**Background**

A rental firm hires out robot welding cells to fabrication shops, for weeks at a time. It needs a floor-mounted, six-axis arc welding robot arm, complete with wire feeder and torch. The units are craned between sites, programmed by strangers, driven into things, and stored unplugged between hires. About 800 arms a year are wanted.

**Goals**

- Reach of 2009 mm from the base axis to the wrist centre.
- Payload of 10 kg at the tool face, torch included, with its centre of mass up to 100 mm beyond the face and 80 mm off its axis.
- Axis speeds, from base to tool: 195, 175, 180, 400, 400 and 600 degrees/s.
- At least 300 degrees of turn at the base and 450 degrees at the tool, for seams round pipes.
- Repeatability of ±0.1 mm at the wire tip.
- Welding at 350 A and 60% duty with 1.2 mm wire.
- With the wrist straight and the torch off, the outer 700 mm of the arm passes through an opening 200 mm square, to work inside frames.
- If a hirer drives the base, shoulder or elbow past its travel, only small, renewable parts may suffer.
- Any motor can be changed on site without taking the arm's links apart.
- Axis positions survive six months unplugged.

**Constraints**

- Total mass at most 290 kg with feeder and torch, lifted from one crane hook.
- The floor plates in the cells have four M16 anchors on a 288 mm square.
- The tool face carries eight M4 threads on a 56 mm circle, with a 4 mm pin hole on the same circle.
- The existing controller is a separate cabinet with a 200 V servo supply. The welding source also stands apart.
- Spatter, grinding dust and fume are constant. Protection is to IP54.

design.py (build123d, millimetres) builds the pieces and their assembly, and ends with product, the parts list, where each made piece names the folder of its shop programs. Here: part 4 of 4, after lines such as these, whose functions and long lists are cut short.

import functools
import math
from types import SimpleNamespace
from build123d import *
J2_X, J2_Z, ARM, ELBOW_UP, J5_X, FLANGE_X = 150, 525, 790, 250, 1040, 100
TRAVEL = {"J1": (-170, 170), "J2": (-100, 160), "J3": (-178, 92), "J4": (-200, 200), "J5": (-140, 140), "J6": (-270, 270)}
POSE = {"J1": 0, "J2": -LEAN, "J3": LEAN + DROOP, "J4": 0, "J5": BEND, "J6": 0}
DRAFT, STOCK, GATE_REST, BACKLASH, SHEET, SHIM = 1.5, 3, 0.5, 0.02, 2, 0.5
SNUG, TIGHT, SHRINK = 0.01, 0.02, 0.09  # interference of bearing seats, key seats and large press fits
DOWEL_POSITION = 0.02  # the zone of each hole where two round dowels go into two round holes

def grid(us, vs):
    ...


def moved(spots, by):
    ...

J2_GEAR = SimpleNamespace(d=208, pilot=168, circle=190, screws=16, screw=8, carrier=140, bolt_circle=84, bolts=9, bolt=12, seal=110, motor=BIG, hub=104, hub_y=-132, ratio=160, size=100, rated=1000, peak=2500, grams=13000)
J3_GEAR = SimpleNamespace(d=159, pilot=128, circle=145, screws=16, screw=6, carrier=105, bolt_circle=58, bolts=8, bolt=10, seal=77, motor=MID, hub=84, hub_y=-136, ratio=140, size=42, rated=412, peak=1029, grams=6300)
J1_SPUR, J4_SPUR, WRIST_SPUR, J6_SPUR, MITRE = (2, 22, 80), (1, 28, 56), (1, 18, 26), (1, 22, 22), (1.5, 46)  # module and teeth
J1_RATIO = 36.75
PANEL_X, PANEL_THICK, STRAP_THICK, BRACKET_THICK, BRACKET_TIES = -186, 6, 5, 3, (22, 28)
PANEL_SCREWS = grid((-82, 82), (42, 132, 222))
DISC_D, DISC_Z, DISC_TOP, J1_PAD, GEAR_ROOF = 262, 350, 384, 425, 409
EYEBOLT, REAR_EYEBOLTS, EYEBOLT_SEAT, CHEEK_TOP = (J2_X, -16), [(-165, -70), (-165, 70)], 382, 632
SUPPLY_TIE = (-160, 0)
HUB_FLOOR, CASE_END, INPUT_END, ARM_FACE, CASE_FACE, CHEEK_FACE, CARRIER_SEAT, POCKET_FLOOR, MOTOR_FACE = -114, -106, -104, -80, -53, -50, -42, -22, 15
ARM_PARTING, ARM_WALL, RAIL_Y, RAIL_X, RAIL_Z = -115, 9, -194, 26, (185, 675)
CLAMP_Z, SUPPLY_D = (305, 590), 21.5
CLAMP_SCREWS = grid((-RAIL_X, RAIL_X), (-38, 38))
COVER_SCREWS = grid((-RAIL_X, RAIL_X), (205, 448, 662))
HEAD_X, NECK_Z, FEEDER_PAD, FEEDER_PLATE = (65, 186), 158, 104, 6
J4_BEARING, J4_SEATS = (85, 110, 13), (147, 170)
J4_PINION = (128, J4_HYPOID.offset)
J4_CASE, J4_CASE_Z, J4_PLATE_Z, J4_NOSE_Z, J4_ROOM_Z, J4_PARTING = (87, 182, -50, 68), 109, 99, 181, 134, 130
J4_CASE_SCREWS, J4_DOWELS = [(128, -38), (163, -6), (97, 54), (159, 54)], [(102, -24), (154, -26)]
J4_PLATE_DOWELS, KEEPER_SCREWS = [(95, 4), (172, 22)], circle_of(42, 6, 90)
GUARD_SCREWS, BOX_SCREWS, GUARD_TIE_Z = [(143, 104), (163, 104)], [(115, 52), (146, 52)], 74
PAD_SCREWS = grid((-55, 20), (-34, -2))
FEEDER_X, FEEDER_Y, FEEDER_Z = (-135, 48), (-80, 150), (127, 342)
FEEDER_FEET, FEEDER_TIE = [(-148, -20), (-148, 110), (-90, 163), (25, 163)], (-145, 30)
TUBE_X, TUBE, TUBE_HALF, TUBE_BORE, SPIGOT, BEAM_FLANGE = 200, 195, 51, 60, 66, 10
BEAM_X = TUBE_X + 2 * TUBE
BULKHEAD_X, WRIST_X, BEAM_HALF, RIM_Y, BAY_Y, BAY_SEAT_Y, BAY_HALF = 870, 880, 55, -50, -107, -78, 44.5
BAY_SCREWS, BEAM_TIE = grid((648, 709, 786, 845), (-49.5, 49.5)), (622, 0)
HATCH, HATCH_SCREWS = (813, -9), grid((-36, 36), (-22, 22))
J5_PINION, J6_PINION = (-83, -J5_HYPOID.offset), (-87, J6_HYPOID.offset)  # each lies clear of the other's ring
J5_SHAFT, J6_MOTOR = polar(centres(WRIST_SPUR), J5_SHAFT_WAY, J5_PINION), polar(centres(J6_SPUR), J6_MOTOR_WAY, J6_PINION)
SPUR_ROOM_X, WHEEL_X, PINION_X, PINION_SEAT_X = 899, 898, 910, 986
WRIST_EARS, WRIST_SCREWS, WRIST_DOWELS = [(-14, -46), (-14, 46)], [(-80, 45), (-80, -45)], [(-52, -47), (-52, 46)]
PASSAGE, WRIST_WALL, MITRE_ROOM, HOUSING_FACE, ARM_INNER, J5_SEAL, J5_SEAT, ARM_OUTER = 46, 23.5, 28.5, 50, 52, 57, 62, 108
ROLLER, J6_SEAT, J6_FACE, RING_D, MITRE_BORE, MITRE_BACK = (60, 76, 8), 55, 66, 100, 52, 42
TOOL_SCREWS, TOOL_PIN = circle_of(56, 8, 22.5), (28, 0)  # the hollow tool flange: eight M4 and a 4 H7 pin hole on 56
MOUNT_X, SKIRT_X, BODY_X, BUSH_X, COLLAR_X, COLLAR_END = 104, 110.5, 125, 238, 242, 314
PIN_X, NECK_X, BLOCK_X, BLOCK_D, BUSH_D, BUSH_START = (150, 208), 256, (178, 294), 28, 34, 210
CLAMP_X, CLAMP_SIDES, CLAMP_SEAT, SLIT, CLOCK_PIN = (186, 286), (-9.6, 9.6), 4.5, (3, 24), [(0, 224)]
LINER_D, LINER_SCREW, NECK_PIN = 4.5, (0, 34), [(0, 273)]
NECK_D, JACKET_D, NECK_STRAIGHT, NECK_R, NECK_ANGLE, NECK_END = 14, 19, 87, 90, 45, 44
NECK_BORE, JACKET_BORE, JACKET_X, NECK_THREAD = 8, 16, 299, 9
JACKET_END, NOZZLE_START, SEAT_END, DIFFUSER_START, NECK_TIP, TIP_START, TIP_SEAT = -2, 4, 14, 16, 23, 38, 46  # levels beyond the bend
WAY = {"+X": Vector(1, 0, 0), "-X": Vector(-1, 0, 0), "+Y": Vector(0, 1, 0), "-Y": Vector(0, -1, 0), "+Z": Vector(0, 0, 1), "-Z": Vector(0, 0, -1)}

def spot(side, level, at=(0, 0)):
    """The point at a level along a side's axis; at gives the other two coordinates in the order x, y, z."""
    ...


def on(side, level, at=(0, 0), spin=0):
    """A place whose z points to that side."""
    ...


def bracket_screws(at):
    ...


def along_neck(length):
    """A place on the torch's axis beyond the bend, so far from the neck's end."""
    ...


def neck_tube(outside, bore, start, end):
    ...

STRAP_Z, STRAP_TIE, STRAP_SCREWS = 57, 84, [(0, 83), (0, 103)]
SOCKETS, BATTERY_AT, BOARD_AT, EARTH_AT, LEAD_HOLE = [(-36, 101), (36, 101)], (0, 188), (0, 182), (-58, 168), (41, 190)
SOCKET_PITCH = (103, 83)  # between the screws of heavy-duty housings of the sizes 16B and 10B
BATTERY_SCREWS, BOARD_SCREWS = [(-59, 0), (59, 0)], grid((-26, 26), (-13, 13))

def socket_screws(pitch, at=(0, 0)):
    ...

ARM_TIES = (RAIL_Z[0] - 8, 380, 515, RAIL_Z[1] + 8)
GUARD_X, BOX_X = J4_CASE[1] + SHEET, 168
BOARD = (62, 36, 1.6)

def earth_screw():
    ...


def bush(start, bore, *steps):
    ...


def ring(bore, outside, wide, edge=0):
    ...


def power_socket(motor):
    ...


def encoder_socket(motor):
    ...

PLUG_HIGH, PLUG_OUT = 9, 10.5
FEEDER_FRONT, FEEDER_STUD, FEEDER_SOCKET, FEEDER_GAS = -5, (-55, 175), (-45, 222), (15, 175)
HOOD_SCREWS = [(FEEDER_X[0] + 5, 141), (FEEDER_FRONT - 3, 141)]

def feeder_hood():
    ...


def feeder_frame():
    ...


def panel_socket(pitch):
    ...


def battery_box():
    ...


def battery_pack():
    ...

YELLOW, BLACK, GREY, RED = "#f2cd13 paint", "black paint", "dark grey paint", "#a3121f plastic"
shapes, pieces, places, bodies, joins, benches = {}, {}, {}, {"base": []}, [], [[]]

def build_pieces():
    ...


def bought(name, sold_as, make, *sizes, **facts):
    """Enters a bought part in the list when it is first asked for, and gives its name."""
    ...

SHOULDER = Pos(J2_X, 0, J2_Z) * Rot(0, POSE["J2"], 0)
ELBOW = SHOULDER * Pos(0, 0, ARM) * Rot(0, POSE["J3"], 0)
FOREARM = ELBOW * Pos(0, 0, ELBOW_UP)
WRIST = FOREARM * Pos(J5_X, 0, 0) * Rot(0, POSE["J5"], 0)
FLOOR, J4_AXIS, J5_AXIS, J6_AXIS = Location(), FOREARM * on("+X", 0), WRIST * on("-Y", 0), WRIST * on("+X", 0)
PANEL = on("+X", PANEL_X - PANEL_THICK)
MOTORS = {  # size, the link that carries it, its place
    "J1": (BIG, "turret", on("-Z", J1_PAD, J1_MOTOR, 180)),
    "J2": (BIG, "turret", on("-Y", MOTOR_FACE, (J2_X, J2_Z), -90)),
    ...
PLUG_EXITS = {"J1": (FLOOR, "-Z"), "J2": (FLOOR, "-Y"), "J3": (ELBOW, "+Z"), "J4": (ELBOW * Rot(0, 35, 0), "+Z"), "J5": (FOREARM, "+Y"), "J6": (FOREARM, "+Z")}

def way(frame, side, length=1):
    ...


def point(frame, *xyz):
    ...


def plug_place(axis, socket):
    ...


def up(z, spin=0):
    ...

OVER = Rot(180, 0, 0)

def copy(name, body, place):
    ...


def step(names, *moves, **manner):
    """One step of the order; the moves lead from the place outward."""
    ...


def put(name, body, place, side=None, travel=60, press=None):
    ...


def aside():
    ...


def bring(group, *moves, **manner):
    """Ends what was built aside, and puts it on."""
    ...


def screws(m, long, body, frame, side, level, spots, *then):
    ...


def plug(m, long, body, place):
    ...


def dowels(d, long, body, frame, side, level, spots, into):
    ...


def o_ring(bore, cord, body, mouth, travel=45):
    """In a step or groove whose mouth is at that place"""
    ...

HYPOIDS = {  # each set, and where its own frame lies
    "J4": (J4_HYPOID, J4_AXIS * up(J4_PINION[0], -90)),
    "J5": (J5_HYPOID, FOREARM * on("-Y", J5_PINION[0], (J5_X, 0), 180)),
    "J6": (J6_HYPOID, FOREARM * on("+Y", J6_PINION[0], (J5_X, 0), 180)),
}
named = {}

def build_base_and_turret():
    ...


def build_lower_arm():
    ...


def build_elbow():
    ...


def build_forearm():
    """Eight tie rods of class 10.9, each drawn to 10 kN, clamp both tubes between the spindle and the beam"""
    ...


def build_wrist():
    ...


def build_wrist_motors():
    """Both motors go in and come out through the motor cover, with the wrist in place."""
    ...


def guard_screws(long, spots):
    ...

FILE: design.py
def build_panel_and_covers():
    put("Motor guard", "elbow", ELBOW * on("-X", GUARD_X, spin=180), "-Z", 120)
    named["guard screws"] = guard_screws(8, GUARD_SCREWS)
    aside()
    put("Connector plate", "base", PANEL)
    outside = PANEL_X - PANEL_THICK
    grommet = bought("Grommet", f"push-in rubber grommet for a 12 hole in {PANEL_THICK} mm plate, bore 7", bush, -1.5, 7, (15, 0), (12, PANEL_THICK), (13.5, PANEL_THICK + 0.3), (13.5, 11, PANEL_THICK + 2.5), material="rubber", finish="black rubber")
    put(grommet, "base", on("+X", outside, LEAD_HOLE), "-Z", 15)
    inserts = ("size 16B, modular, 500 V: 8 poles of 40 A and 40 of 16 A", "size 10B, 42 poles 50 V 5 A")
    for at, pitch, name, insert in zip(SOCKETS, SOCKET_PITCH, ("Power socket", "Signal socket"), inserts):
        put(bought(name, f"heavy-duty bulkhead socket, {insert}", panel_socket, pitch, grams=round(2.3 * pitch, -1), finish="grey paint"), "base", on("-X", outside, at), "+Z")
        screws(4, 8, "base", FLOOR, "-X", outside - 4, socket_screws(pitch, at))
    for at in moved(BOARD_SCREWS, BOARD_AT):
        put(bought("Board spacer", "nylon spacer 3.2 x 6 x 5", ring, 3.2, 6, 5, material="PA6", finish="white plastic"), "base", on("+X", PANEL_X, at), "+Z")
    put("Backup board", "base", on("+X", PANEL_X + 5, BOARD_AT), "+Z")
    screws(3, 12, "base", FLOOR, "+X", PANEL_X + 5 + BOARD[2], moved(BOARD_SCREWS, BOARD_AT))
    sold_as = "battery box with four C cells, 6 V, and leads"
    step([copy(bought(name, sold_as, make, grams=grams, finish=finish), "base", on("-X", outside, BATTERY_AT)) for name, make, grams, finish in (("Battery box", battery_box, 90, "black plastic"), ("Battery cells", battery_pack, 280, "zinc steel"))], way(FLOOR, "-X", 30))
    screws(4, 10, "base", FLOOR, "-X", outside - 4, moved(BATTERY_SCREWS, BATTERY_AT))
    put("Base bracket", "base", up(STRAP_Z), "+X")
    screws(5, 10, "base", FLOOR, "+X", PANEL_X + STRAP_THICK, STRAP_SCREWS, way(FLOOR, "+X", 30), way(FLOOR, "+Y", 120))
    named["earth"] = put(bought("Earth stud", "earthing screw M5 x 8 with captive lock washer", earth_screw, material="steel", finish="zinc steel"), "base", on("+X", PANEL_X + 1, EARTH_AT), "+Z", 20)
    bring("connector plate", way(FLOOR, "-X", 200))
    screws(6, 16, "base", FLOOR, "-X", outside, PANEL_SCREWS)

    put("Arm cover", "lower arm", SHOULDER * on("-Y", RAIL_Y), "+Z")
    screws(5, 12, "lower arm", SHOULDER, "-Y", RAIL_Y - SHEET, COVER_SCREWS)
    aside()
    case = put("Motor box", "elbow", ELBOW * on("-X", BOX_X, spin=180))
    for side, level in (("+Y", J4_CASE[2] + SHEET), ("-Y", J4_CASE[3] - SHEET)):
        for at in BOX_SCREWS:
            put(bought("Clinch nut M4", "CLINCH M4", bush, -0.9, 4, (5.4, 0), (7.9, 2)), "elbow", ELBOW * on(side, level, at), "+Z", 10, case)
    bring("motor box", way(ELBOW, "-Z", 120))
    guard_screws(6, BOX_SCREWS)
    put("Motor cover", "forearm", FOREARM, "-Y", 80)
    screws(4, 35, "forearm", FOREARM, "-Y", BAY_SEAT_Y, BAY_SCREWS)
    for side, sign in (("+Z", 1), ("-Z", -1)):
        put("Side cover", "forearm", FOREARM * on(side, sign * BEAM_HALF, HATCH), "+Z")
        screws(4, 8, "forearm", FOREARM, side, sign * (BEAM_HALF + SHEET), moved(HATCH_SCREWS, HATCH))


def build_welding_gear():
    put("Feeder plate", "elbow", ELBOW * up(FEEDER_PAD), "-X", 160)
    screws(8, 20, "elbow", ELBOW, "+Z", FEEDER_PAD + FEEDER_PLATE, PAD_SCREWS)
    put("Cable bracket", "elbow", ELBOW * on("-Z", FEEDER_PAD, FEEDER_TIE, 180), "+Z")
    screws(5, 8, "elbow", ELBOW, "-Z", FEEDER_PAD - BRACKET_THICK, bracket_screws(FEEDER_TIE))
    put("Cable bracket", "turret", on("+Z", EYEBOLT_SEAT, SUPPLY_TIE, 180), "+Z")
    screws(5, 10, "turret", FLOOR, "+Z", EYEBOLT_SEAT + BRACKET_THICK, bracket_screws(SUPPLY_TIE), way(FLOOR, "+Z", 60), way(FLOOR, "-X", 120))
    for at in FEEDER_FEET:
        put("Feeder foot", "elbow", ELBOW * on("+Z", FEEDER_PAD + FEEDER_PLATE, at), "+Z")
    sold_as = "four-roll robot wire feeder, 40 V motor with tachometer and gas valve, 500 A"
    step([copy(bought(name, sold_as, make, grams=grams, finish=finish), "elbow", ELBOW) for name, make, grams, finish in (("Feeder drive", feeder_frame, 5500, "black plastic"), ("Feeder hood", feeder_hood, 500, RED))], way(ELBOW, "+Z", 240))
    for at in FEEDER_FEET:
        put(bought("Insulating washer", "glass-epoxy washer 6.4 x 14 x 3", ring, 6.4, 14, 3, material="FR4", finish="black plastic"), "elbow", ELBOW * on("+Z", FEEDER_Z[0] + 4, at), "+Z", 10)
    screws(6, 30, "elbow", ELBOW, "+Z", FEEDER_Z[0] + 7, FEEDER_FEET, way(ELBOW, "-X", 220))
    for side, level in zip(("-Y", "+Y"), FEEDER_Y):
        named["hood screws"] = screws(3, 8, "elbow", ELBOW, side, level, HOOD_SCREWS)
    for z in CLAMP_Z:
        put("Cable clamp", "lower arm", SHOULDER * on("-Y", RAIL_Y - SHEET, (0, z)), "+Z")
        screws(5, 20, "lower arm", SHOULDER, "-Y", RAIL_Y - SHEET - 8, moved(CLAMP_SCREWS, (0, z)))


def build_torch():
    """Current goes by block, neck and diffuser to the tip, wire through the liner, gas round it; all that can be touched is insulated from them."""
    put(bought("Tool pin", "glass-epoxy dowel 4 x 16", ring, 0, 4 + TIGHT, 16, 0.3, material="FR4", finish="green plastic"), "flange", WRIST * on("+X", FLANGE_X - 6, TOOL_PIN), "+Z", 20, "Tool flange-1")
    put("Insulating disc", "flange", J6_AXIS, "+Z")
    aside()
    mount, insulator, live, cap = (put(name, "flange", J6_AXIS, side, 140) for name, side in (("Torch mount", None), ("Neck bush", "+Z"), ("Current block", "+Z"), ("Neck collar", "+Z")))
    joins.extend([one, insulator, "glue"] for one in (mount, live, cap))  # potted in heat-resistant epoxy
    put(bought("Clocking pin", "glass-epoxy dowel 5 x 12", ring, 0, 5 + TIGHT, 12, 0.3, material="FR4", finish="green plastic"), "flange", J6_AXIS * on("+X", BLOCK_D / 2 - 5, CLOCK_PIN[0]), "+Z", 20, live)
    o_ring(NECK_BORE, 1.5, "flange", J6_AXIS * up(PIN_X[1]) * OVER, 120)
    bring("torch mount", way(WRIST, "+X", 60))
    for at in TOOL_SCREWS[::2]:
        put(bought("Screw bush", "insulating shoulder washer for M4, 5.4 x 6", bush, -7.5, 4.1, (5.4, -1.5), (7.8, 0), material="PPS-GF40", finish="black plastic"), "flange", WRIST * on("+X", SKIRT_X + 1.5, at), "+Z")
    screws(4, 20, "flange", WRIST, "+X", SKIRT_X + 1.5, TOOL_SCREWS[::2])
    put("Mount skirt", "flange", J6_AXIS, "+Z", 140)
    put("Power pin", "flange", J6_AXIS, "-Z", 200)
    screws(4, 12, "flange", J6_AXIS, "+X", CLAMP_SEAT, grid(CLAMP_SIDES, CLAMP_X[:1]))
    put("Torch body", "flange", J6_AXIS, "+Z", 200)
    o_ring(NECK_BORE, 1.5, "flange", J6_AXIS * up(NECK_X), 70)
    aside()
    neck = put("Gooseneck", "flange", J6_AXIS)
    # Conductor, sheath and jacket are pushed together straight, and bent as one.
    sheath = bought("Neck sheath", f"PTFE tube {JACKET_BORE} x {NECK_D}", neck_tube, JACKET_BORE, NECK_D, BLOCK_X[1] + 1, JACKET_END, material="PTFE", finish="white plastic", flexible=True)
    step([copy(sheath, "flange", J6_AXIS)], in_place="threaded")
    jacket = copy("Neck jacket", "flange", J6_AXIS)
    step([jacket], along=neck)
    dowels(SLIT[0], 6, "flange", J6_AXIS, "+Y", NECK_D / 2 - 1.8, NECK_PIN, neck)
    bring("neck", way(WRIST, "+X", 80))
    screws(4, 12, "flange", J6_AXIS, "+X", CLAMP_SEAT, grid(CLAMP_SIDES, CLAMP_X[1:]))
    joins.extend([one, live, "clamp"] for one in (neck, "Power pin-1"))
    liner = bought("Neck liner", f"coiled steel liner hose {LINER_D} x 1.8 for 1.2 mm wire", neck_tube, LINER_D, 1.8, BLOCK_X[0], TIP_START, material="steel", finish="steel", flexible=True)
    step([copy(liner, "flange", J6_AXIS)], in_place="threaded")
    end = J6_AXIS * along_neck(0)
    put("Nozzle seat", "flange", end, "+Z", press=put("Neck insulator", "flange", end, "+Z", press=jacket))
    put(bought("Ceramic washer", "alumina washer 14.2 x 20.5 x 2", ring, 14.2, 20.5, DIFFUSER_START - SEAT_END, material="ceramic", finish="white plastic", grams=1.3), "flange", end * up(SEAT_END), "+Z")
    for name in ("Diffuser", "Contact tip"):
        put(name, "flange", end, "+Z")
    plug(3, 5, "flange", end * on("+Y", LINER_D / 2 + 5, LINER_SCREW))
    put("Nozzle", "flange", end, "+Z", 80)


def copies(name):
    return [place * shapes[name] for place in places[name]]


def hinge(name, parent, body, frame, side):
    travel = {"range": [limit - POSE[name] for limit in TRAVEL[name]]} if name in TRAVEL else {}
    return {"name": name, "type": "hinge", "on": parent, "moves": body, "at": frame.position, "axis": way(frame, side), **travel}


def spur_couple(follows, drive, pair, follower, driver):
    return {"follows": follows, "drive": drive, "ratio": -pair[2] / pair[1], "between": [follower, driver]}


def hypoid_couple(joint, drive, sense):
    return {"follows": joint + " pinion", "drive": drive, "ratio": sense * HYPOIDS[joint][0].teeth, "between": [f"{joint} hypoid pinion-1", f"{joint} hypoid ring-1"]}


def unit_couple(follows, drive, ratio, follower, driver):
    return {"follows": follows, "drive": drive, "ratio": ratio, "between": [follower + "-1", driver + "-1"], "unit": True}

# ================================================================ wiring
# Rails. The controller stands in its own cabinet; its two-channel stop circuit drops the amplifier's contactors and the brake supply.
#   200 V three-phase PWM from the six-axis amplifier, power socket: U, V, W and PE of each motor; peaks are three times these:
#     J1, J2 10 A, on the eight poles of 40 A; J3 5 A, J4 2.6 A, J5, J6 1.6 A, on poles of 16 A
#   90 V DC from the amplifier's brake outputs, power socket: two wires to each brake, 0.4 A at most
#   5 V from the servo card, signal socket: 0.2 A to each encoder, with its serial pair, in a screened cable of its own
#   6 V from the four cells, through the back-up board: 0.12 mA to each encoder and back by its GND core, with the controller unplugged too
#   welding current, 350 A at 60% duty (270 A without end), 40 V for the feeder's motor, its tachometer, 24 V for the gas valve, gas and wire: from the welding source, in the black sleeve
MOTOR_WIRES = {"J1": (2.5, 10), "J2": (2.5, 10), "J3": (1, 5), "J4": (0.5, 2.6), "J5": (0.5, 1.6), "J6": (0.5, 1.6)}  # mm2, amps
WELD_AMPS = 270


def hold(frame, at, along, **by):
    """along: one side, or several for the way between them."""
    return {**by, "at": point(frame, *at), "along": sum((way(frame, side) for side in along.split()), Vector()).normalized()}


def end(on_copy, by, frame, at, out, **more):
    return {"on": on_copy, "by": by, "at": point(frame, *at), "out": way(frame, out), **more}


def led(frame, *points):
    return [point(frame, *p) for p in points]


def arm_harness():
    """From the base's sockets up the J1 pipe, in grey fabric sleeves round J2 and J3, and through J4 to the wrist motors."""
    back = PANEL_X - PANEL_THICK + 12
    ends = {name.lower(): end("Connector plate-1", "heavy-duty 42", FLOOR, (back, *at), "+X", drawn=name + " socket-1", amps=amps, keyed="coding pins", fitted_in_place=True) for name, at, amps in zip(("Power", "Signal"), SOCKETS, (16, 5))}
    ends["board"] = {"board": "Backup board-1", "ref": "J2"}
    ends["earth"] = end(named["earth"], "ring M5", FLOOR, (PANEL_X, *EARTH_AT), "-Z", row=WAY["+X"])
    wires = [["PE", "power.37", "earth.1", "2.5 mm2 flex green-yellow"], ["BAT_SENSE", "board.7", "signal.37", "AWG24 white", 0.01], ["GND", "board.14", "signal.38", "AWG24 black", 0.01]]
    cables = []
    for n, (axis, (motor, _, place)) in enumerate(MOTORS.items(), 1):
        (area, amps), pin = MOTOR_WIRES[axis], 6 * n - 5
        plugs = {130: ("M23 6", "M12 8"), 90: ("M17 6", "M12 8"), 60: ("M12 power 6", "M8 6")}[motor.square]
        leaves = way(*PLUG_EXITS[axis])
        for k, (name, by, socket) in enumerate(zip("me", plugs, (power_socket, encoder_socket))):
            parts, facts = named[axis + " motor"], dict(keyed="lead length and axis label", row=leaves.cross(way(place, "+X")))
            if motor.square == 60:
                ends[f"{name}{n}"] = end(parts[2 + k], by, plug_place(axis, socket), (PLUG_OUT, 0, PLUG_HIGH / 2), "+X", drawn=parts[4 + k], fitted_in_place=True, **facts)
            else:
                ends[f"{name}{n}"] = end(parts[2 + k], by, place, socket(motor), "+X", exit=leaves, **facts)
        leads = [(f"{phase}{n}", f"{area} mm2 flex {colour}", amps) for phase, colour in zip("UVW", ("red", "white", "black"))]
        leads += [("PE", f"{area} mm2 flex green-yellow"), (f"BRAKE{n}+", "0.34 mm2 flex yellow", 0.4), (f"BRAKE{n}-", "0.34 mm2 flex blue", 0.4)]
        poles = [*range(4 * n - 3, 4 * n + 1), 23 + 2 * n, 24 + 2 * n]
        wires += [[net, f"power.{pole}", f"m{n}.{k}", *size] for k, (pole, (net, *size)) in enumerate(zip(poles, leads), 1)]
        wires += [[f"BAT{n}", f"board.{n}", f"signal.{pin + 4}", "AWG24 red", 0.01], ["GND", f"board.{7 + n}", f"signal.{pin + 1}", "AWG24 black", 0.01]]
        cores = (("+5V", "red", 0.2), ("GND", "black", 0.2), (f"DATA{n}+", "green", 0.02), (f"DATA{n}-", "yellow", 0.02), (f"BAT{n}", "brown", 0.01))
        cables.append({"kind": "5x0.14 screened robot cable", "d": 4.2, "from": "signal", "to": f"e{n}", "cores": [[net, str(pin + k), str(k + 1), *rest] for k, (net, *rest) in enumerate(cores)]})
    holds = {
        "base": hold(FLOOR, (0, 0, STRAP_TIE), "+Z", tie="Base bracket-1"),
        "mast": hold(FLOOR, (-4, 0, J1_PAD + BRACKET_TIES[1]), "+Z", tie="Cable bracket-1"),
        "shoulder": hold(FLOOR, (-111, -37, J1_PAD + BRACKET_THICK - BRACKET_TIES[0]), "-Y", tie="Cable bracket-2"),
        "J2 sleeve start": hold(FLOOR, (-111, -61, J1_PAD + BRACKET_THICK - BRACKET_TIES[0]), "-Y"),
        "J2 sleeve end": hold(SHOULDER, (0, RAIL_Y + 2, ARM_TIES[0] - 40), "+Z"),
        "J3 sleeve start": hold(SHOULDER, (0, RAIL_Y - 15, ARM_TIES[-1] + 54), "+Z -Y -Y"),
        "J3 sleeve end": hold(ELBOW, (174, -59, GUARD_TIE_Z), "+Y"),
        **{name: hold(SHOULDER, (0, RAIL_Y + 9.5, z), "+Z", tie="Arm cover-1", after="Arm cover-1") for name, z in zip(("arm foot", "arm low", "arm high", "arm head"), ARM_TIES)},
        "guard front": hold(ELBOW, (174, -30, GUARD_TIE_Z), "+Y", tie="Motor guard-1"),
        "guard side": hold(ELBOW, (108, 60, GUARD_TIE_Z), "-X", tie="Motor guard-1"),
        "beam": hold(FOREARM, (BEAM_TIE[0], 25, 0), "+X", tie="Tie mount-1"),
    }
    runs = [
        ["power", 80, *led(FLOOR, (-160, -52, 125)), "earth"],
        ["signal", 115, *led(FLOOR, (-140, 20, 140)), "board"],
        {"via": ["power", 250, *led(FLOOR, (-120, -36, 75), (-55, -20, 25)), "base"], "cover": "braid"},
        {"via": ["signal", 250, *led(FLOOR, (-120, 36, 75), (-55, 20, 25)), "base"], "cover": "braid"},
        {"via": ["base", 416, "mast"], "cover": "braid"},
        {"via": ["mast", 280, *led(FLOOR, (-40, 15, 505), (-95, 55, 470), (-131, 95, 500)), "m1"], "cover": "sleeve"},
        ["mast", 260, *led(FLOOR, (-30, 12, 530), (-80, 50, 530), (-96, 85, 560)), "e1"],
        {"via": ["mast", 300, *led(FLOOR, (20, 22, 505), (62, 45, 495), (100, 85, 430)), "m2"], "cover": "sleeve"},
        ["mast", 345, *led(FLOOR, (20, 24, 520), (62, 55, 505), (95, 115, 440), (125, 165, 428)), "e2"],
        {"via": ["mast", 305, *led(FLOOR, (-40, -12, 525), (-100, 15, 495), (-115, 25, 435)), "shoulder"], "cover": "sleeve"},
        ["shoulder", 24, "J2 sleeve start"],
        {"via": ["J2 sleeve start", 520, *led(FLOOR, (-95, -140, 375), (-35, -200, 365), (30, -200, 420), (75, -200, 495), (88, -195, 590)), "J2 sleeve end"], "cover": "grey sleeve 36"},
        ["J2 sleeve end", 40.9, "arm foot"],
        {"via": ["arm foot", 203.2, "arm low", 135.2, "arm high", 168.2, "arm head"], "cover": "ties"},
        ["arm head", 63, "J3 sleeve start"],
        {"via": ["J3 sleeve start", 430, *led(FLOOR, (-250, -255, 1145), (-205, -300, 1120), (-140, -250, 1125), (-105, -160, 1200)), "J3 sleeve end"], "cover": "grey sleeve 32"},
        ["J3 sleeve end", 29, "guard front"],
        {"via": ["guard front", 140, *led(ELBOW, (160, 42, GUARD_TIE_Z)), "guard side"], "cover": "sleeve"},
        {"via": ["guard front", 135, *led(ELBOW, (170, 25, 68), (152, 45, 48)), "m4"], "cover": "sleeve"},
        ["guard front", 155, *led(ELBOW, (168, 25, 68), (154, 43, 30)), "e4"],
        {"via": ["guard side", 150, *led(ELBOW, (70, 85, 75), (80, 125, 65)), "m3"], "cover": "sleeve"},
        ["guard side", 195, *led(ELBOW, (65, 90, 75), (70, 160, 60)), "e3"],
        {"via": ["guard side", 850, *led(ELBOW, (40, 55, 100), (14, 35, 170), (55, 16, 238), (200, 20, 245), (400, 22, 250)), "beam"], "cover": "braid"},
        ["beam", 125, *led(FOREARM, (662, 10, -20), (673, -25, -33)), "m5"],
        ["beam", 110, *led(FOREARM, (652, 5, -18), (650, -25, -27)), "e5"],
        {"via": ["beam", 220, *led(FOREARM, (690, 5, 24), (770, -20, 34), (800, -27, 22)), "m6"], "cover": "sleeve"},
        ["beam", 202, *led(FOREARM, (685, 5, 24), (750, -18, 35), (780, -29, 22)), "e6"],
    ]
    return {"name": "Arm", "after": named["guard screws"][-1], "ends": ends, "holds": holds, "runs": runs, "wires": wires, "cables": cables}


def battery_harness():
    return {"name": "Battery", "after": "Battery box-1",
            "ends": {"cells": end("Battery cells-1", "lead", FLOOR, (PANEL_X - PANEL_THICK - 8, *LEAD_HOLE), "+X", row=WAY["+Z"], pitch=2.5), "board": {"board": "Backup board-1", "ref": "J1"}},
            "runs": [["cells", 70, *led(FLOOR, (-170, 42, 189), (-155, 33, 186)), "board"]],
            "wires": [["CELLS", "cells.1", "board.1", "AWG24 red", 0.1], ["GND", "cells.2", "board.2", "AWG24 black", 0.1]]}


def welding_harness():
    """The black sleeve along the lower arm; from the turret a free loop, long enough for J1, hangs to the welding source."""
    rear = FEEDER_X[0] - 10
    cores = (("FEED+", "red", 4), ("FEED-", "black", 4), ("TACHO+", "white", 0.1), ("TACHO", "green", 0.1), ("TACHO-", "brown", 0.1), ("GAS+", "yellow", 0.3), ("GAS-", "blue", 0.3), ("ARC_SENSE", "grey", 0.1))
    return {"name": "Welding supply", "after": named["hood screws"][-1],
            "ends": {"source": {"by": "open", "at": (-650, 0, 560), "out": WAY["+X"]},
                     "stud": end("Feeder drive-1", "screw", ELBOW, (rear, *FEEDER_STUD), "-X"), "control": end("Feeder drive-1", "M17 8", ELBOW, (rear, *FEEDER_SOCKET), "-X", exit=way(ELBOW, "-Z"), row=WAY["+Y"]),
                     "gas": end("Feeder drive-1", "fitting", ELBOW, (rear, *FEEDER_GAS), "-X"), "wire": end("Feeder drive-1", "fitting", ELBOW, (rear, 0, ELBOW_UP), "-X")},
            "holds": {**{name: hold(SHOULDER, (0, RAIL_Y - SHEET - SUPPLY_D / 2, z), "+Z", by=f"Cable clamp-{k}", after=f"Cable clamp-{k}") for k, (name, z) in enumerate(zip(("lower", "upper"), CLAMP_Z), 1)},
                      "turret": hold(FLOOR, (SUPPLY_TIE[0] - 47.5, SUPPLY_TIE[1], EYEBOLT_SEAT + BRACKET_TIES[1]), "+Z", tie="Cable bracket-4"),
                      "fork": hold(ELBOW, (FEEDER_TIE[0] - 47.5, FEEDER_TIE[1], FEEDER_PAD - BRACKET_TIES[0]), "-Y", tie="Cable bracket-3")},
            "runs": [{"via": ["source", 1150, *led(FLOOR, (-545, 0, 440), (-510, 0, 150), (-400, 0, 60), (-285, 0, 170)), "turret",
                              800, *led(FLOOR, (-205, -80, 560), (-150, -230, 540), (-45, -275, 560), (15, -235, 680)), "lower", 286, "upper",
                              950, *led(FLOOR, (-300, -210, 1130), (-480, -100, 1170), (-620, 60, 1200), (-550, 160, 1250)), "fork"], "cover": "sleeve"},
                     *(["fork", long, name] for name, long in (("stud", 180), ("control", 175), ("gas", 185), ("wire", 235)))],
            "wires": [["WELD", "source.1", "stud.1", "70 mm2 flex black", WELD_AMPS]],
            "cables": [{"kind": "8x0.5 screened robot cable", "d": 8.1, "from": "source", "to": "control", "cores": [[net, str(k + 1), str(k), *rest] for k, (net, *rest) in enumerate(cores, 1)]},
                       {"kind": "black PU hose 6x4", "d": 6, "from": "source", "to": "gas"}, {"kind": "black PTFE hose 5x2", "d": 5, "from": "source", "to": "wire"}]}


def torch_harness():
    """Welding current, gas and the wire's liner, through J4, the forearm and the hollow wrist."""
    return {"name": "Torch cable", "after": "Power pin-1",
            "ends": {"feeder": end("Feeder drive-1", "fitting", FOREARM, (FEEDER_FRONT + 12, 0, 0), "+X"), "torch": end("Current block-1", "fitting", WRIST, (PIN_X[0], 0, 0), "-X", drawn="Power pin-1")},
            "runs": [{"via": ["feeder", 1203, *led(FOREARM, (TUBE_X, 0, 0), (BEAM_X, 0, 0), (WRIST_X, 0, 0), (J5_X - 50, 0, 8)), *led(WRIST, (50, 0, 0)), "torch"], "cover": "sleeve"}],
            "wires": [["WELD", f"feeder.{k}", f"torch.{k}", "6 mm2 flex black", WELD_AMPS / 10] for k in range(1, 11)],
            "cables": [{"kind": "black PU hose 6x4", "d": 6, "from": "feeder", "to": "torch"}, {"kind": "black PTFE hose 5x2", "d": 5, "from": "feeder", "to": "torch"}]}


def harnesses():
    return [arm_harness(), battery_harness(), welding_harness(), torch_harness()]


def dowel_holes(side, level, spots):
    return [{"at": spot(side, level, at) - WAY[side] * 3, "size": "H7", "position": DOWEL_POSITION} for at in spots]


def build():
    build_pieces()
    build_base_and_turret()
    build_lower_arm()
    build_elbow()
    build_forearm()
    build_wrist()
    build_wrist_motors()
    build_panel_and_covers()
    build_welding_gear()
    build_torch()


if __name__ == "__main__":
    build()
    assembly = Compound(children=[
        *copies("Base"),  # Base
        *copies("O-ring 77x2"),  # O-ring 77x2
        *copies("Cable pipe"),  # Cable pipe
        *copies("J1 stop post"),  # J1 stop post
        *copies("Stop buffer"),  # Stop buffer
        *copies("J1 reducer case"),  # J1 reducer case
        *copies("J1 reducer carrier"),  # J1 reducer carrier
        *copies("J1 reducer input"),  # J1 reducer input
        *copies("Centre gear"),  # Centre gear
        *copies("Screw M6x20"),  # Screw M6x20
        *copies("Turret"),  # Turret
        *copies("Lip seal 60x75x8"),  # Lip seal 60x75x8
        *copies("O-ring 200x2"),  # O-ring 200x2
        *copies("O-ring 110x2"),  # O-ring 110x2
        *copies("Screw M10x40"),  # Screw M10x40
        *copies("Set screw M8x10"),  # Set screw M8x10
        *copies("Eyebolt"),  # Eyebolt
        *copies("Screw M12x40"),  # Screw M12x40
        *copies("Motor 2.5 kW stator"),  # Motor 2.5 kW stator
        *copies("Motor 2.5 kW rotor"),  # Motor 2.5 kW rotor
        *copies("Motor 2.5 kW brake"),  # Motor 2.5 kW brake
        *copies("Motor 2.5 kW encoder"),  # Motor 2.5 kW encoder
        *copies("Key 8x7x28"),  # Key 8x7x28
        *copies("J1 pinion"),  # J1 pinion
        *copies("End washer M8"),  # End washer M8
        *copies("Screw M8x20"),  # Screw M8x20
        *copies("Screw M8x30"),  # Screw M8x30
        *copies("Cable bracket"),  # Cable bracket
        *copies("Screw M5x10"),  # Screw M5x10
        *copies("Lower arm"),  # Lower arm
        *copies("O-ring 168x2"),  # O-ring 168x2
        *copies("J2 reducer case"),  # J2 reducer case
        *copies("J2 reducer carrier"),  # J2 reducer carrier
        *copies("Screw M8x35"),  # Screw M8x35
        *copies("O-ring 128x2"),  # O-ring 128x2
        *copies("J3 reducer case"),  # J3 reducer case
        *copies("J3 reducer carrier"),  # J3 reducer carrier
        *copies("Screw M6x35"),  # Screw M6x35
        *copies("J2 stop collar"),  # J2 stop collar
        *copies("Screw M16x30"),  # Screw M16x30
        *copies("Screw M8x12"),  # Screw M8x12
        *copies("J2 reducer input"),  # J2 reducer input
        *copies("Screw M8x90"),  # Screw M8x90
        *copies("Elbow housing"),  # Elbow housing
        *copies("Dowel 5x12"),  # Dowel 5x12
        *copies("J3 stop post"),  # J3 stop post
        *copies("Screw M12x45"),  # Screw M12x45
        *copies("Pressure ring"),  # Pressure ring
        *copies("Screw M10x45"),  # Screw M10x45
        *copies("O-ring 80x1.5"),  # O-ring 80x1.5
        *copies("Motor 1 kW stator"),  # Motor 1 kW stator
        *copies("Motor 1 kW rotor"),  # Motor 1 kW rotor
        *copies("Motor 1 kW brake"),  # Motor 1 kW brake
        *copies("Motor 1 kW encoder"),  # Motor 1 kW encoder
        *copies("Key 5x5x18"),  # Key 5x5x18
        *copies("J3 reducer input"),  # J3 reducer input
        *copies("Screw M5x100"),  # Screw M5x100
        *copies("Screw M6x22"),  # Screw M6x22
        *copies("Shim 103x109.8"),  # Shim 103x109.8
        *copies("O-ring 110x1.5"),  # O-ring 110x1.5
        *copies("J4 retainer"),  # J4 retainer
        *copies("Lip seal 95x110x7"),  # Lip seal 95x110x7
        *copies("J4 spindle"),  # J4 spindle
        *copies("Bearing 71817 inner ring"),  # Bearing 71817 inner ring
        *copies("Bearing 71817 outer ring"),  # Bearing 71817 outer ring
        *copies("Spindle inner spacer"),  # Spindle inner spacer
        *copies("Spindle outer spacer"),  # Spindle outer spacer
        *copies("Lip seal 56x62x4"),  # Lip seal 56x62x4
        *copies("Screw M4x12"),  # Screw M4x12
        *copies("J4 gear case"),  # J4 gear case
        *copies("Shim 27x31.8"),  # Shim 27x31.8
        *copies("J4 hypoid pinion"),  # J4 hypoid pinion
        *copies("Bearing 7002 inner ring"),  # Bearing 7002 inner ring
        *copies("Bearing 7002 outer ring"),  # Bearing 7002 outer ring
        *copies("J4 inner spacer"),  # J4 inner spacer
        *copies("J4 outer spacer"),  # J4 outer spacer
        *copies("Key 4x4x12"),  # Key 4x4x12
        *copies("Bearing keeper"),  # Bearing keeper
        *copies("Screw M3x8"),  # Screw M3x8
        *copies("J4 wheel"),  # J4 wheel
        *copies("Flange nut M8"),  # Flange nut M8
        *copies("Screw M6x40"),  # Screw M6x40
        *copies("Shim 85.2x92"),  # Shim 85.2x92
        *copies("Shim 80x84.8"),  # Shim 80x84.8
        *copies("J4 hypoid ring"),  # J4 hypoid ring
        *copies("Screw M5x20"),  # Screw M5x20
        *copies("Motor 400 W stator"),  # Motor 400 W stator
        *copies("Motor 400 W rotor"),  # Motor 400 W rotor
        *copies("Motor 400 W brake"),  # Motor 400 W brake
        *copies("Motor 400 W encoder"),  # Motor 400 W encoder
        *copies("Motor 400 W power plug"),  # Motor 400 W power plug
        *copies("Motor 400 W encoder plug"),  # Motor 400 W encoder plug
        *copies("J4 motor pinion"),  # J4 motor pinion
        *copies("End washer M5"),  # End washer M5
        *copies("Screw M5x12"),  # Screw M5x12
        *copies("J4 motor plate"),  # J4 motor plate
        *copies("O-ring 50x1.5"),  # O-ring 50x1.5
        *copies("Screw M4x16"),  # Screw M4x16
        *copies("O-ring 136x2"),  # O-ring 136x2
        *copies("J4 cover"),  # J4 cover
        *copies("Guide sleeve"),  # Guide sleeve
        *copies("Set screw M6x6"),  # Set screw M6x6
        *copies("Tie rod"),  # Tie rod
        *copies("Dowel 5x10"),  # Dowel 5x10
        *copies("Forearm tube"),  # Forearm tube
        *copies("Screw M4x6"),  # Screw M4x6
        *copies("Forearm beam"),  # Forearm beam
        *copies("Flange nut M6"),  # Flange nut M6
        *copies("Tie mount"),  # Tie mount
        *copies("Screw M4x10"),  # Screw M4x10
        *copies("Lip seal 12x19x3"),  # Lip seal 12x19x3
        *copies("Drive shaft"),  # Drive shaft
        *copies("Bearing 6800 inner ring"),  # Bearing 6800 inner ring
        *copies("Bearing 6800 outer ring"),  # Bearing 6800 outer ring
        *copies("Key 2x2x8"),  # Key 2x2x8
        *copies("Wrist pinion"),  # Wrist pinion
        *copies("End washer M3"),  # End washer M3
        *copies("Wrist arm"),  # Wrist arm
        *copies("Lip seal 64x72x4"),  # Lip seal 64x72x4
        *copies("Shim 72.5x75.8"),  # Shim 72.5x75.8
        *copies("Bearing RA6008 inner ring"),  # Bearing RA6008 inner ring
        *copies("Bearing RA6008 outer ring"),  # Bearing RA6008 outer ring
        *copies("J5 retainer"),  # J5 retainer
        *copies("Wrist housing"),  # Wrist housing
        *copies("Lip seal 48x54x4"),  # Lip seal 48x54x4
        *copies("O-ring 76x1.5"),  # O-ring 76x1.5
        *copies("O-ring 74x1.5"),  # O-ring 74x1.5
        *copies("J6 retainer"),  # J6 retainer
        *copies("Tool flange"),  # Tool flange
        *copies("Lock ring"),  # Lock ring
        *copies("Mitre gear"),  # Mitre gear
        *copies("Cone screw M3x6"),  # Cone screw M3x6
        *copies("J5 hub"),  # J5 hub
        *copies("Bearing 71805 inner ring"),  # Bearing 71805 inner ring
        *copies("Bearing 71805 outer ring"),  # Bearing 71805 outer ring
        *copies("Cross shaft"),  # Cross shaft
        *copies("Cross spacer"),  # Cross spacer
        *copies("Screw M4x25"),  # Screw M4x25
        *copies("Shim 42.2x59.8"),  # Shim 42.2x59.8
        *copies("Ground shim 25.2x29"),  # Ground shim 25.2x29
        *copies("Ground shim 42.2x65"),  # Ground shim 42.2x65
        *copies("J5 hypoid ring"),  # J5 hypoid ring
        *copies("Shim 25x29.8"),  # Shim 25x29.8
        *copies("J5 hypoid pinion"),  # J5 hypoid pinion
        *copies("Bearing 7200 inner ring"),  # Bearing 7200 inner ring
        *copies("Bearing 7200 outer ring"),  # Bearing 7200 outer ring
        *copies("Pinion inner spacer"),  # Pinion inner spacer
        *copies("Pinion outer spacer"),  # Pinion outer spacer
        *copies("Wheel spacer"),  # Wheel spacer
        *copies("Ring nut"),  # Ring nut
        *copies("Wrist wheel"),  # Wrist wheel
        *copies("J6 wheel"),  # J6 wheel
        *copies("J6 motor pinion"),  # J6 motor pinion
        *copies("J6 hypoid pinion"),  # J6 hypoid pinion
        *copies("Shim 25.2x29"),  # Shim 25.2x29
        *copies("Shim 19x24.4"),  # Shim 19x24.4
        *copies("J6 hypoid ring"),  # J6 hypoid ring
        *copies("Screw M5x14"),  # Screw M5x14
        *copies("O-ring 96x1.5"),  # O-ring 96x1.5
        *copies("Wrist cover"),  # Wrist cover
        *copies("Set screw M10x8"),  # Set screw M10x8
        *copies("Motor 200 W stator"),  # Motor 200 W stator
        *copies("Motor 200 W rotor"),  # Motor 200 W rotor
        *copies("Motor 200 W brake"),  # Motor 200 W brake
        *copies("Motor 200 W encoder"),  # Motor 200 W encoder
        *copies("Motor 200 W power plug"),  # Motor 200 W power plug
        *copies("Motor 200 W encoder plug"),  # Motor 200 W encoder plug
        *copies("J5 gear case"),  # J5 gear case
        *copies("Gear case lid"),  # Gear case lid
        *copies("Motor guard"),  # Motor guard
        *copies("Screw M4x8"),  # Screw M4x8
        *copies("Connector plate"),  # Connector plate
        *copies("Grommet"),  # Grommet
        *copies("Power socket"),  # Power socket
        *copies("Signal socket"),  # Signal socket
        *copies("Board spacer"),  # Board spacer
        *copies("Backup board"),  # Backup board
        *copies("Screw M3x12"),  # Screw M3x12
        *copies("Battery box"),  # Battery box
        *copies("Battery cells"),  # Battery cells
        *copies("Base bracket"),  # Base bracket
        *copies("Earth stud"),  # Earth stud
        *copies("Screw M6x16"),  # Screw M6x16
        *copies("Arm cover"),  # Arm cover
        *copies("Motor box"),  # Motor box
        *copies("Clinch nut M4"),  # Clinch nut M4
        *copies("Motor cover"),  # Motor cover
        *copies("Screw M4x35"),  # Screw M4x35
        *copies("Side cover"),  # Side cover
        *copies("Feeder plate"),  # Feeder plate
        *copies("Screw M5x8"),  # Screw M5x8
        *copies("Feeder foot"),  # Feeder foot
        *copies("Feeder drive"),  # Feeder drive
        *copies("Feeder hood"),  # Feeder hood
        *copies("Insulating washer"),  # Insulating washer
        *copies("Screw M6x30"),  # Screw M6x30
        *copies("Cable clamp"),  # Cable clamp
        *copies("Tool pin"),  # Tool pin
        *copies("Insulating disc"),  # Insulating disc
        *copies("Torch mount"),  # Torch mount
        *copies("Neck bush"),  # Neck bush
        *copies("Current block"),  # Current block
        *copies("Neck collar"),  # Neck collar
        *copies("Clocking pin"),  # Clocking pin
        *copies("O-ring 8x1.5"),  # O-ring 8x1.5
        *copies("Screw bush"),  # Screw bush
        *copies("Screw M4x20"),  # Screw M4x20
        *copies("Mount skirt"),  # Mount skirt
        *copies("Power pin"),  # Power pin
        *copies("Torch body"),  # Torch body
        *copies("Gooseneck"),  # Gooseneck
        *copies("Neck sheath"),  # Neck sheath
        *copies("Neck jacket"),  # Neck jacket
        *copies("Dowel 3x6"),  # Dowel 3x6
        *copies("Neck liner"),  # Neck liner
        *copies("Neck insulator"),  # Neck insulator
        *copies("Nozzle seat"),  # Nozzle seat
        *copies("Ceramic washer"),  # Ceramic washer
        *copies("Diffuser"),  # Diffuser
        *copies("Contact tip"),  # Contact tip
        *copies("Set screw M3x5"),  # Set screw M3x5
        *copies("Nozzle"),  # Nozzle
    ])

    product = {
        "name": "Six-axis arc welding robot",
        "yearly": 800,
        "pieces": pieces,
        "bodies": bodies,
        "joins": joins,
        # Ranges are the controller's. Steel stops lie just beyond both ends of J1, J2 and J3.
        "joints": [
            hinge("J1", "base", "turret", up(DISC_Z - 20), "+Z"),
            hinge("J2", "turret", "lower arm", SHOULDER * Pos(0, ARM_FACE, 0), "+Y"),
            hinge("J3", "lower arm", "elbow", ELBOW * Pos(0, ARM_FACE, 0), "+Y"),
            hinge("J4", "elbow", "forearm", J4_AXIS * up(J4_SEATS[1]), "+Z"),
            hinge("J5", "forearm", "wrist", WRIST * Pos(0, -J5_SEAT, 0), "+Y"),
            hinge("J6", "wrist", "flange", J6_AXIS * up(J6_SEAT), "+Z"),
            hinge("J1 input", "turret", "J1 input", up(DISC_Z), "+Z"),
            hinge("J1 rotor", "turret", "J1 rotor", MOTORS["J1"][2], "-Z"),
            *[hinge(axis + " rotor", link, axis + " rotor", place, "+Z") for axis, (_, link, place) in MOTORS.items() if axis != "J1"],
            hinge("J4 pinion", "elbow", "J4 pinion", ELBOW * on("+Z", NECK_Z, J4_PINION), "+Z"),
            hinge("J5 pinion", "forearm", "J5 pinion", FOREARM * on("+X", SPUR_ROOM_X, J5_PINION), "+Z"),
            hinge("J5 shaft", "forearm", "J5 shaft", FOREARM * on("+X", WRIST_X, J5_SHAFT), "+Z"),
            hinge("J6 pinion", "forearm", "J6 pinion", FOREARM * on("+X", SPUR_ROOM_X, J6_PINION), "+Z"),
            hinge("cross shaft", "wrist", "cross shaft", J5_AXIS * up(J5_SEAT), "+Z"),
        ],
        # A hypoid set is a bare pinion and ring, bought as a lapped pair and run in the robot's own bearings.
        "couples": [
            unit_couple("J1 input", "J1", J1_RATIO, "J1 reducer input", "J1 reducer case"),
            spur_couple("J1 rotor", "J1 input", J1_SPUR, "J1 pinion-1", "Centre gear-1"),
            unit_couple("J2 rotor", "J2", J2_GEAR.ratio, "J2 reducer input", "J2 reducer case"),
            unit_couple("J3 rotor", "J3", -J3_GEAR.ratio, "J3 reducer input", "J3 reducer carrier"),
            hypoid_couple("J4", "J4", -1),
            spur_couple("J4 rotor", "J4 pinion", J4_SPUR, "J4 motor pinion-1", "J4 wheel-1"),
            hypoid_couple("J5", "J5", 1),
            spur_couple("J5 shaft", "J5 pinion", WRIST_SPUR, named["shaft spur"], named["J5 wheel"]),
            spur_couple("J5 rotor", "J5 shaft", WRIST_SPUR, named["J5 spur"], named["shaft wheel"]),
            {"follows": "cross shaft", "drive": "J6", "ratio": -1, "between": ["Mitre gear-2", "Mitre gear-1"]},
            hypoid_couple("J6", "cross shaft", 1),
            spur_couple("J6 rotor", "J6 pinion", J6_SPUR, named["J6 spur"], named["J6 wheel"]),
        ],
        # Motor torque x ratio x efficiency (0.8 cycloidal, 0.6 hypoid), and no more than the reducer bears; at the wrist the amplifier
        # limits the peak to what the hypoid teeth bear.
        "drives": [{"joint": axis, "by": named[axis + " motor"][:2], "rated": rated, "peak": peak, "speed": speed, "brake": True, **({"with": "J5"} if axis == "J6" else {})}
                   for axis, rated, peak, speed in (("J1", 850, 2400, 195), ("J2", J2_GEAR.rated, J2_GEAR.peak, 175), ("J3", J3_GEAR.rated, J3_GEAR.peak, 180), ("J4", 54, 95, 400), ("J5", 28, 60, 400), ("J6", 13, 35, 600))],
        "tools": [{"on": "Tool flange-1", "at": point(WRIST, FLANGE_X, 0, 0), "payload_kg": 10}],
        # These dowels keep gear centres. Each pair of holes is reamed in one set-up or jig.
        "tolerances": {
            "Elbow housing": {"features": dowel_holes("-Z", NECK_Z, J4_DOWELS)},
            "J4 gear case": {"features": dowel_holes("+Z", NECK_Z, J4_DOWELS) + dowel_holes("-Z", J4_CASE_Z, J4_PLATE_DOWELS)},
            "J4 motor plate": {"features": dowel_holes("+Z", J4_CASE_Z, J4_PLATE_DOWELS)},
            "Forearm beam": {"features": dowel_holes("+X", WRIST_X, WRIST_DOWELS)},
            "Wrist arm": {"features": dowel_holes("-X", WRIST_X, WRIST_DOWELS)},
        },
        "harnesses": harnesses(),
        "order": benches[0],
        "show": [
            {"move": {"J1": -35, "J2": 45, "J3": -25, "J4": 30, "J5": -10, "J6": -40}, "seconds": 1.5},
            {"move": {"J1": 20, "J2": 50, "J3": -32, "J4": -30, "J5": -10, "J6": 40}, "seconds": 2.5, "steady": True},
            {"move": {"J1": 20, "J2": 20, "J3": -20, "J4": 0, "J5": 20, "J6": 240}, "seconds": 1.2},
            {"move": {"J1": 0, "J2": 0, "J3": 0, "J4": 0, "J5": 0, "J6": 0}, "seconds": 1.3},
        ],
        "stands": False,
        "mounted": ["Base-1"],
        # The arm's 250 kg, and an estimated 8 kg for feeder and torch.
        # IP54 holds for the motors with their plugs, the gear rooms and the sockets; the cable ways in base and forearm are open
        "spec": {"grams": 258000, "volts": 200, "watts": 1000, "ip": 54, "mates": [["Tool flange-1", "PCD 56"], ["Base-1", "holes 288"]],
                 "flows": [{"of": "argon", "bar": 0.2, "in": point(J6_AXIS, 3.1, 0, BLOCK_X[0] + 4), "out": point(J6_AXIS * along_neck(0), 6, 0, 64), "bore": 1}]},
    }
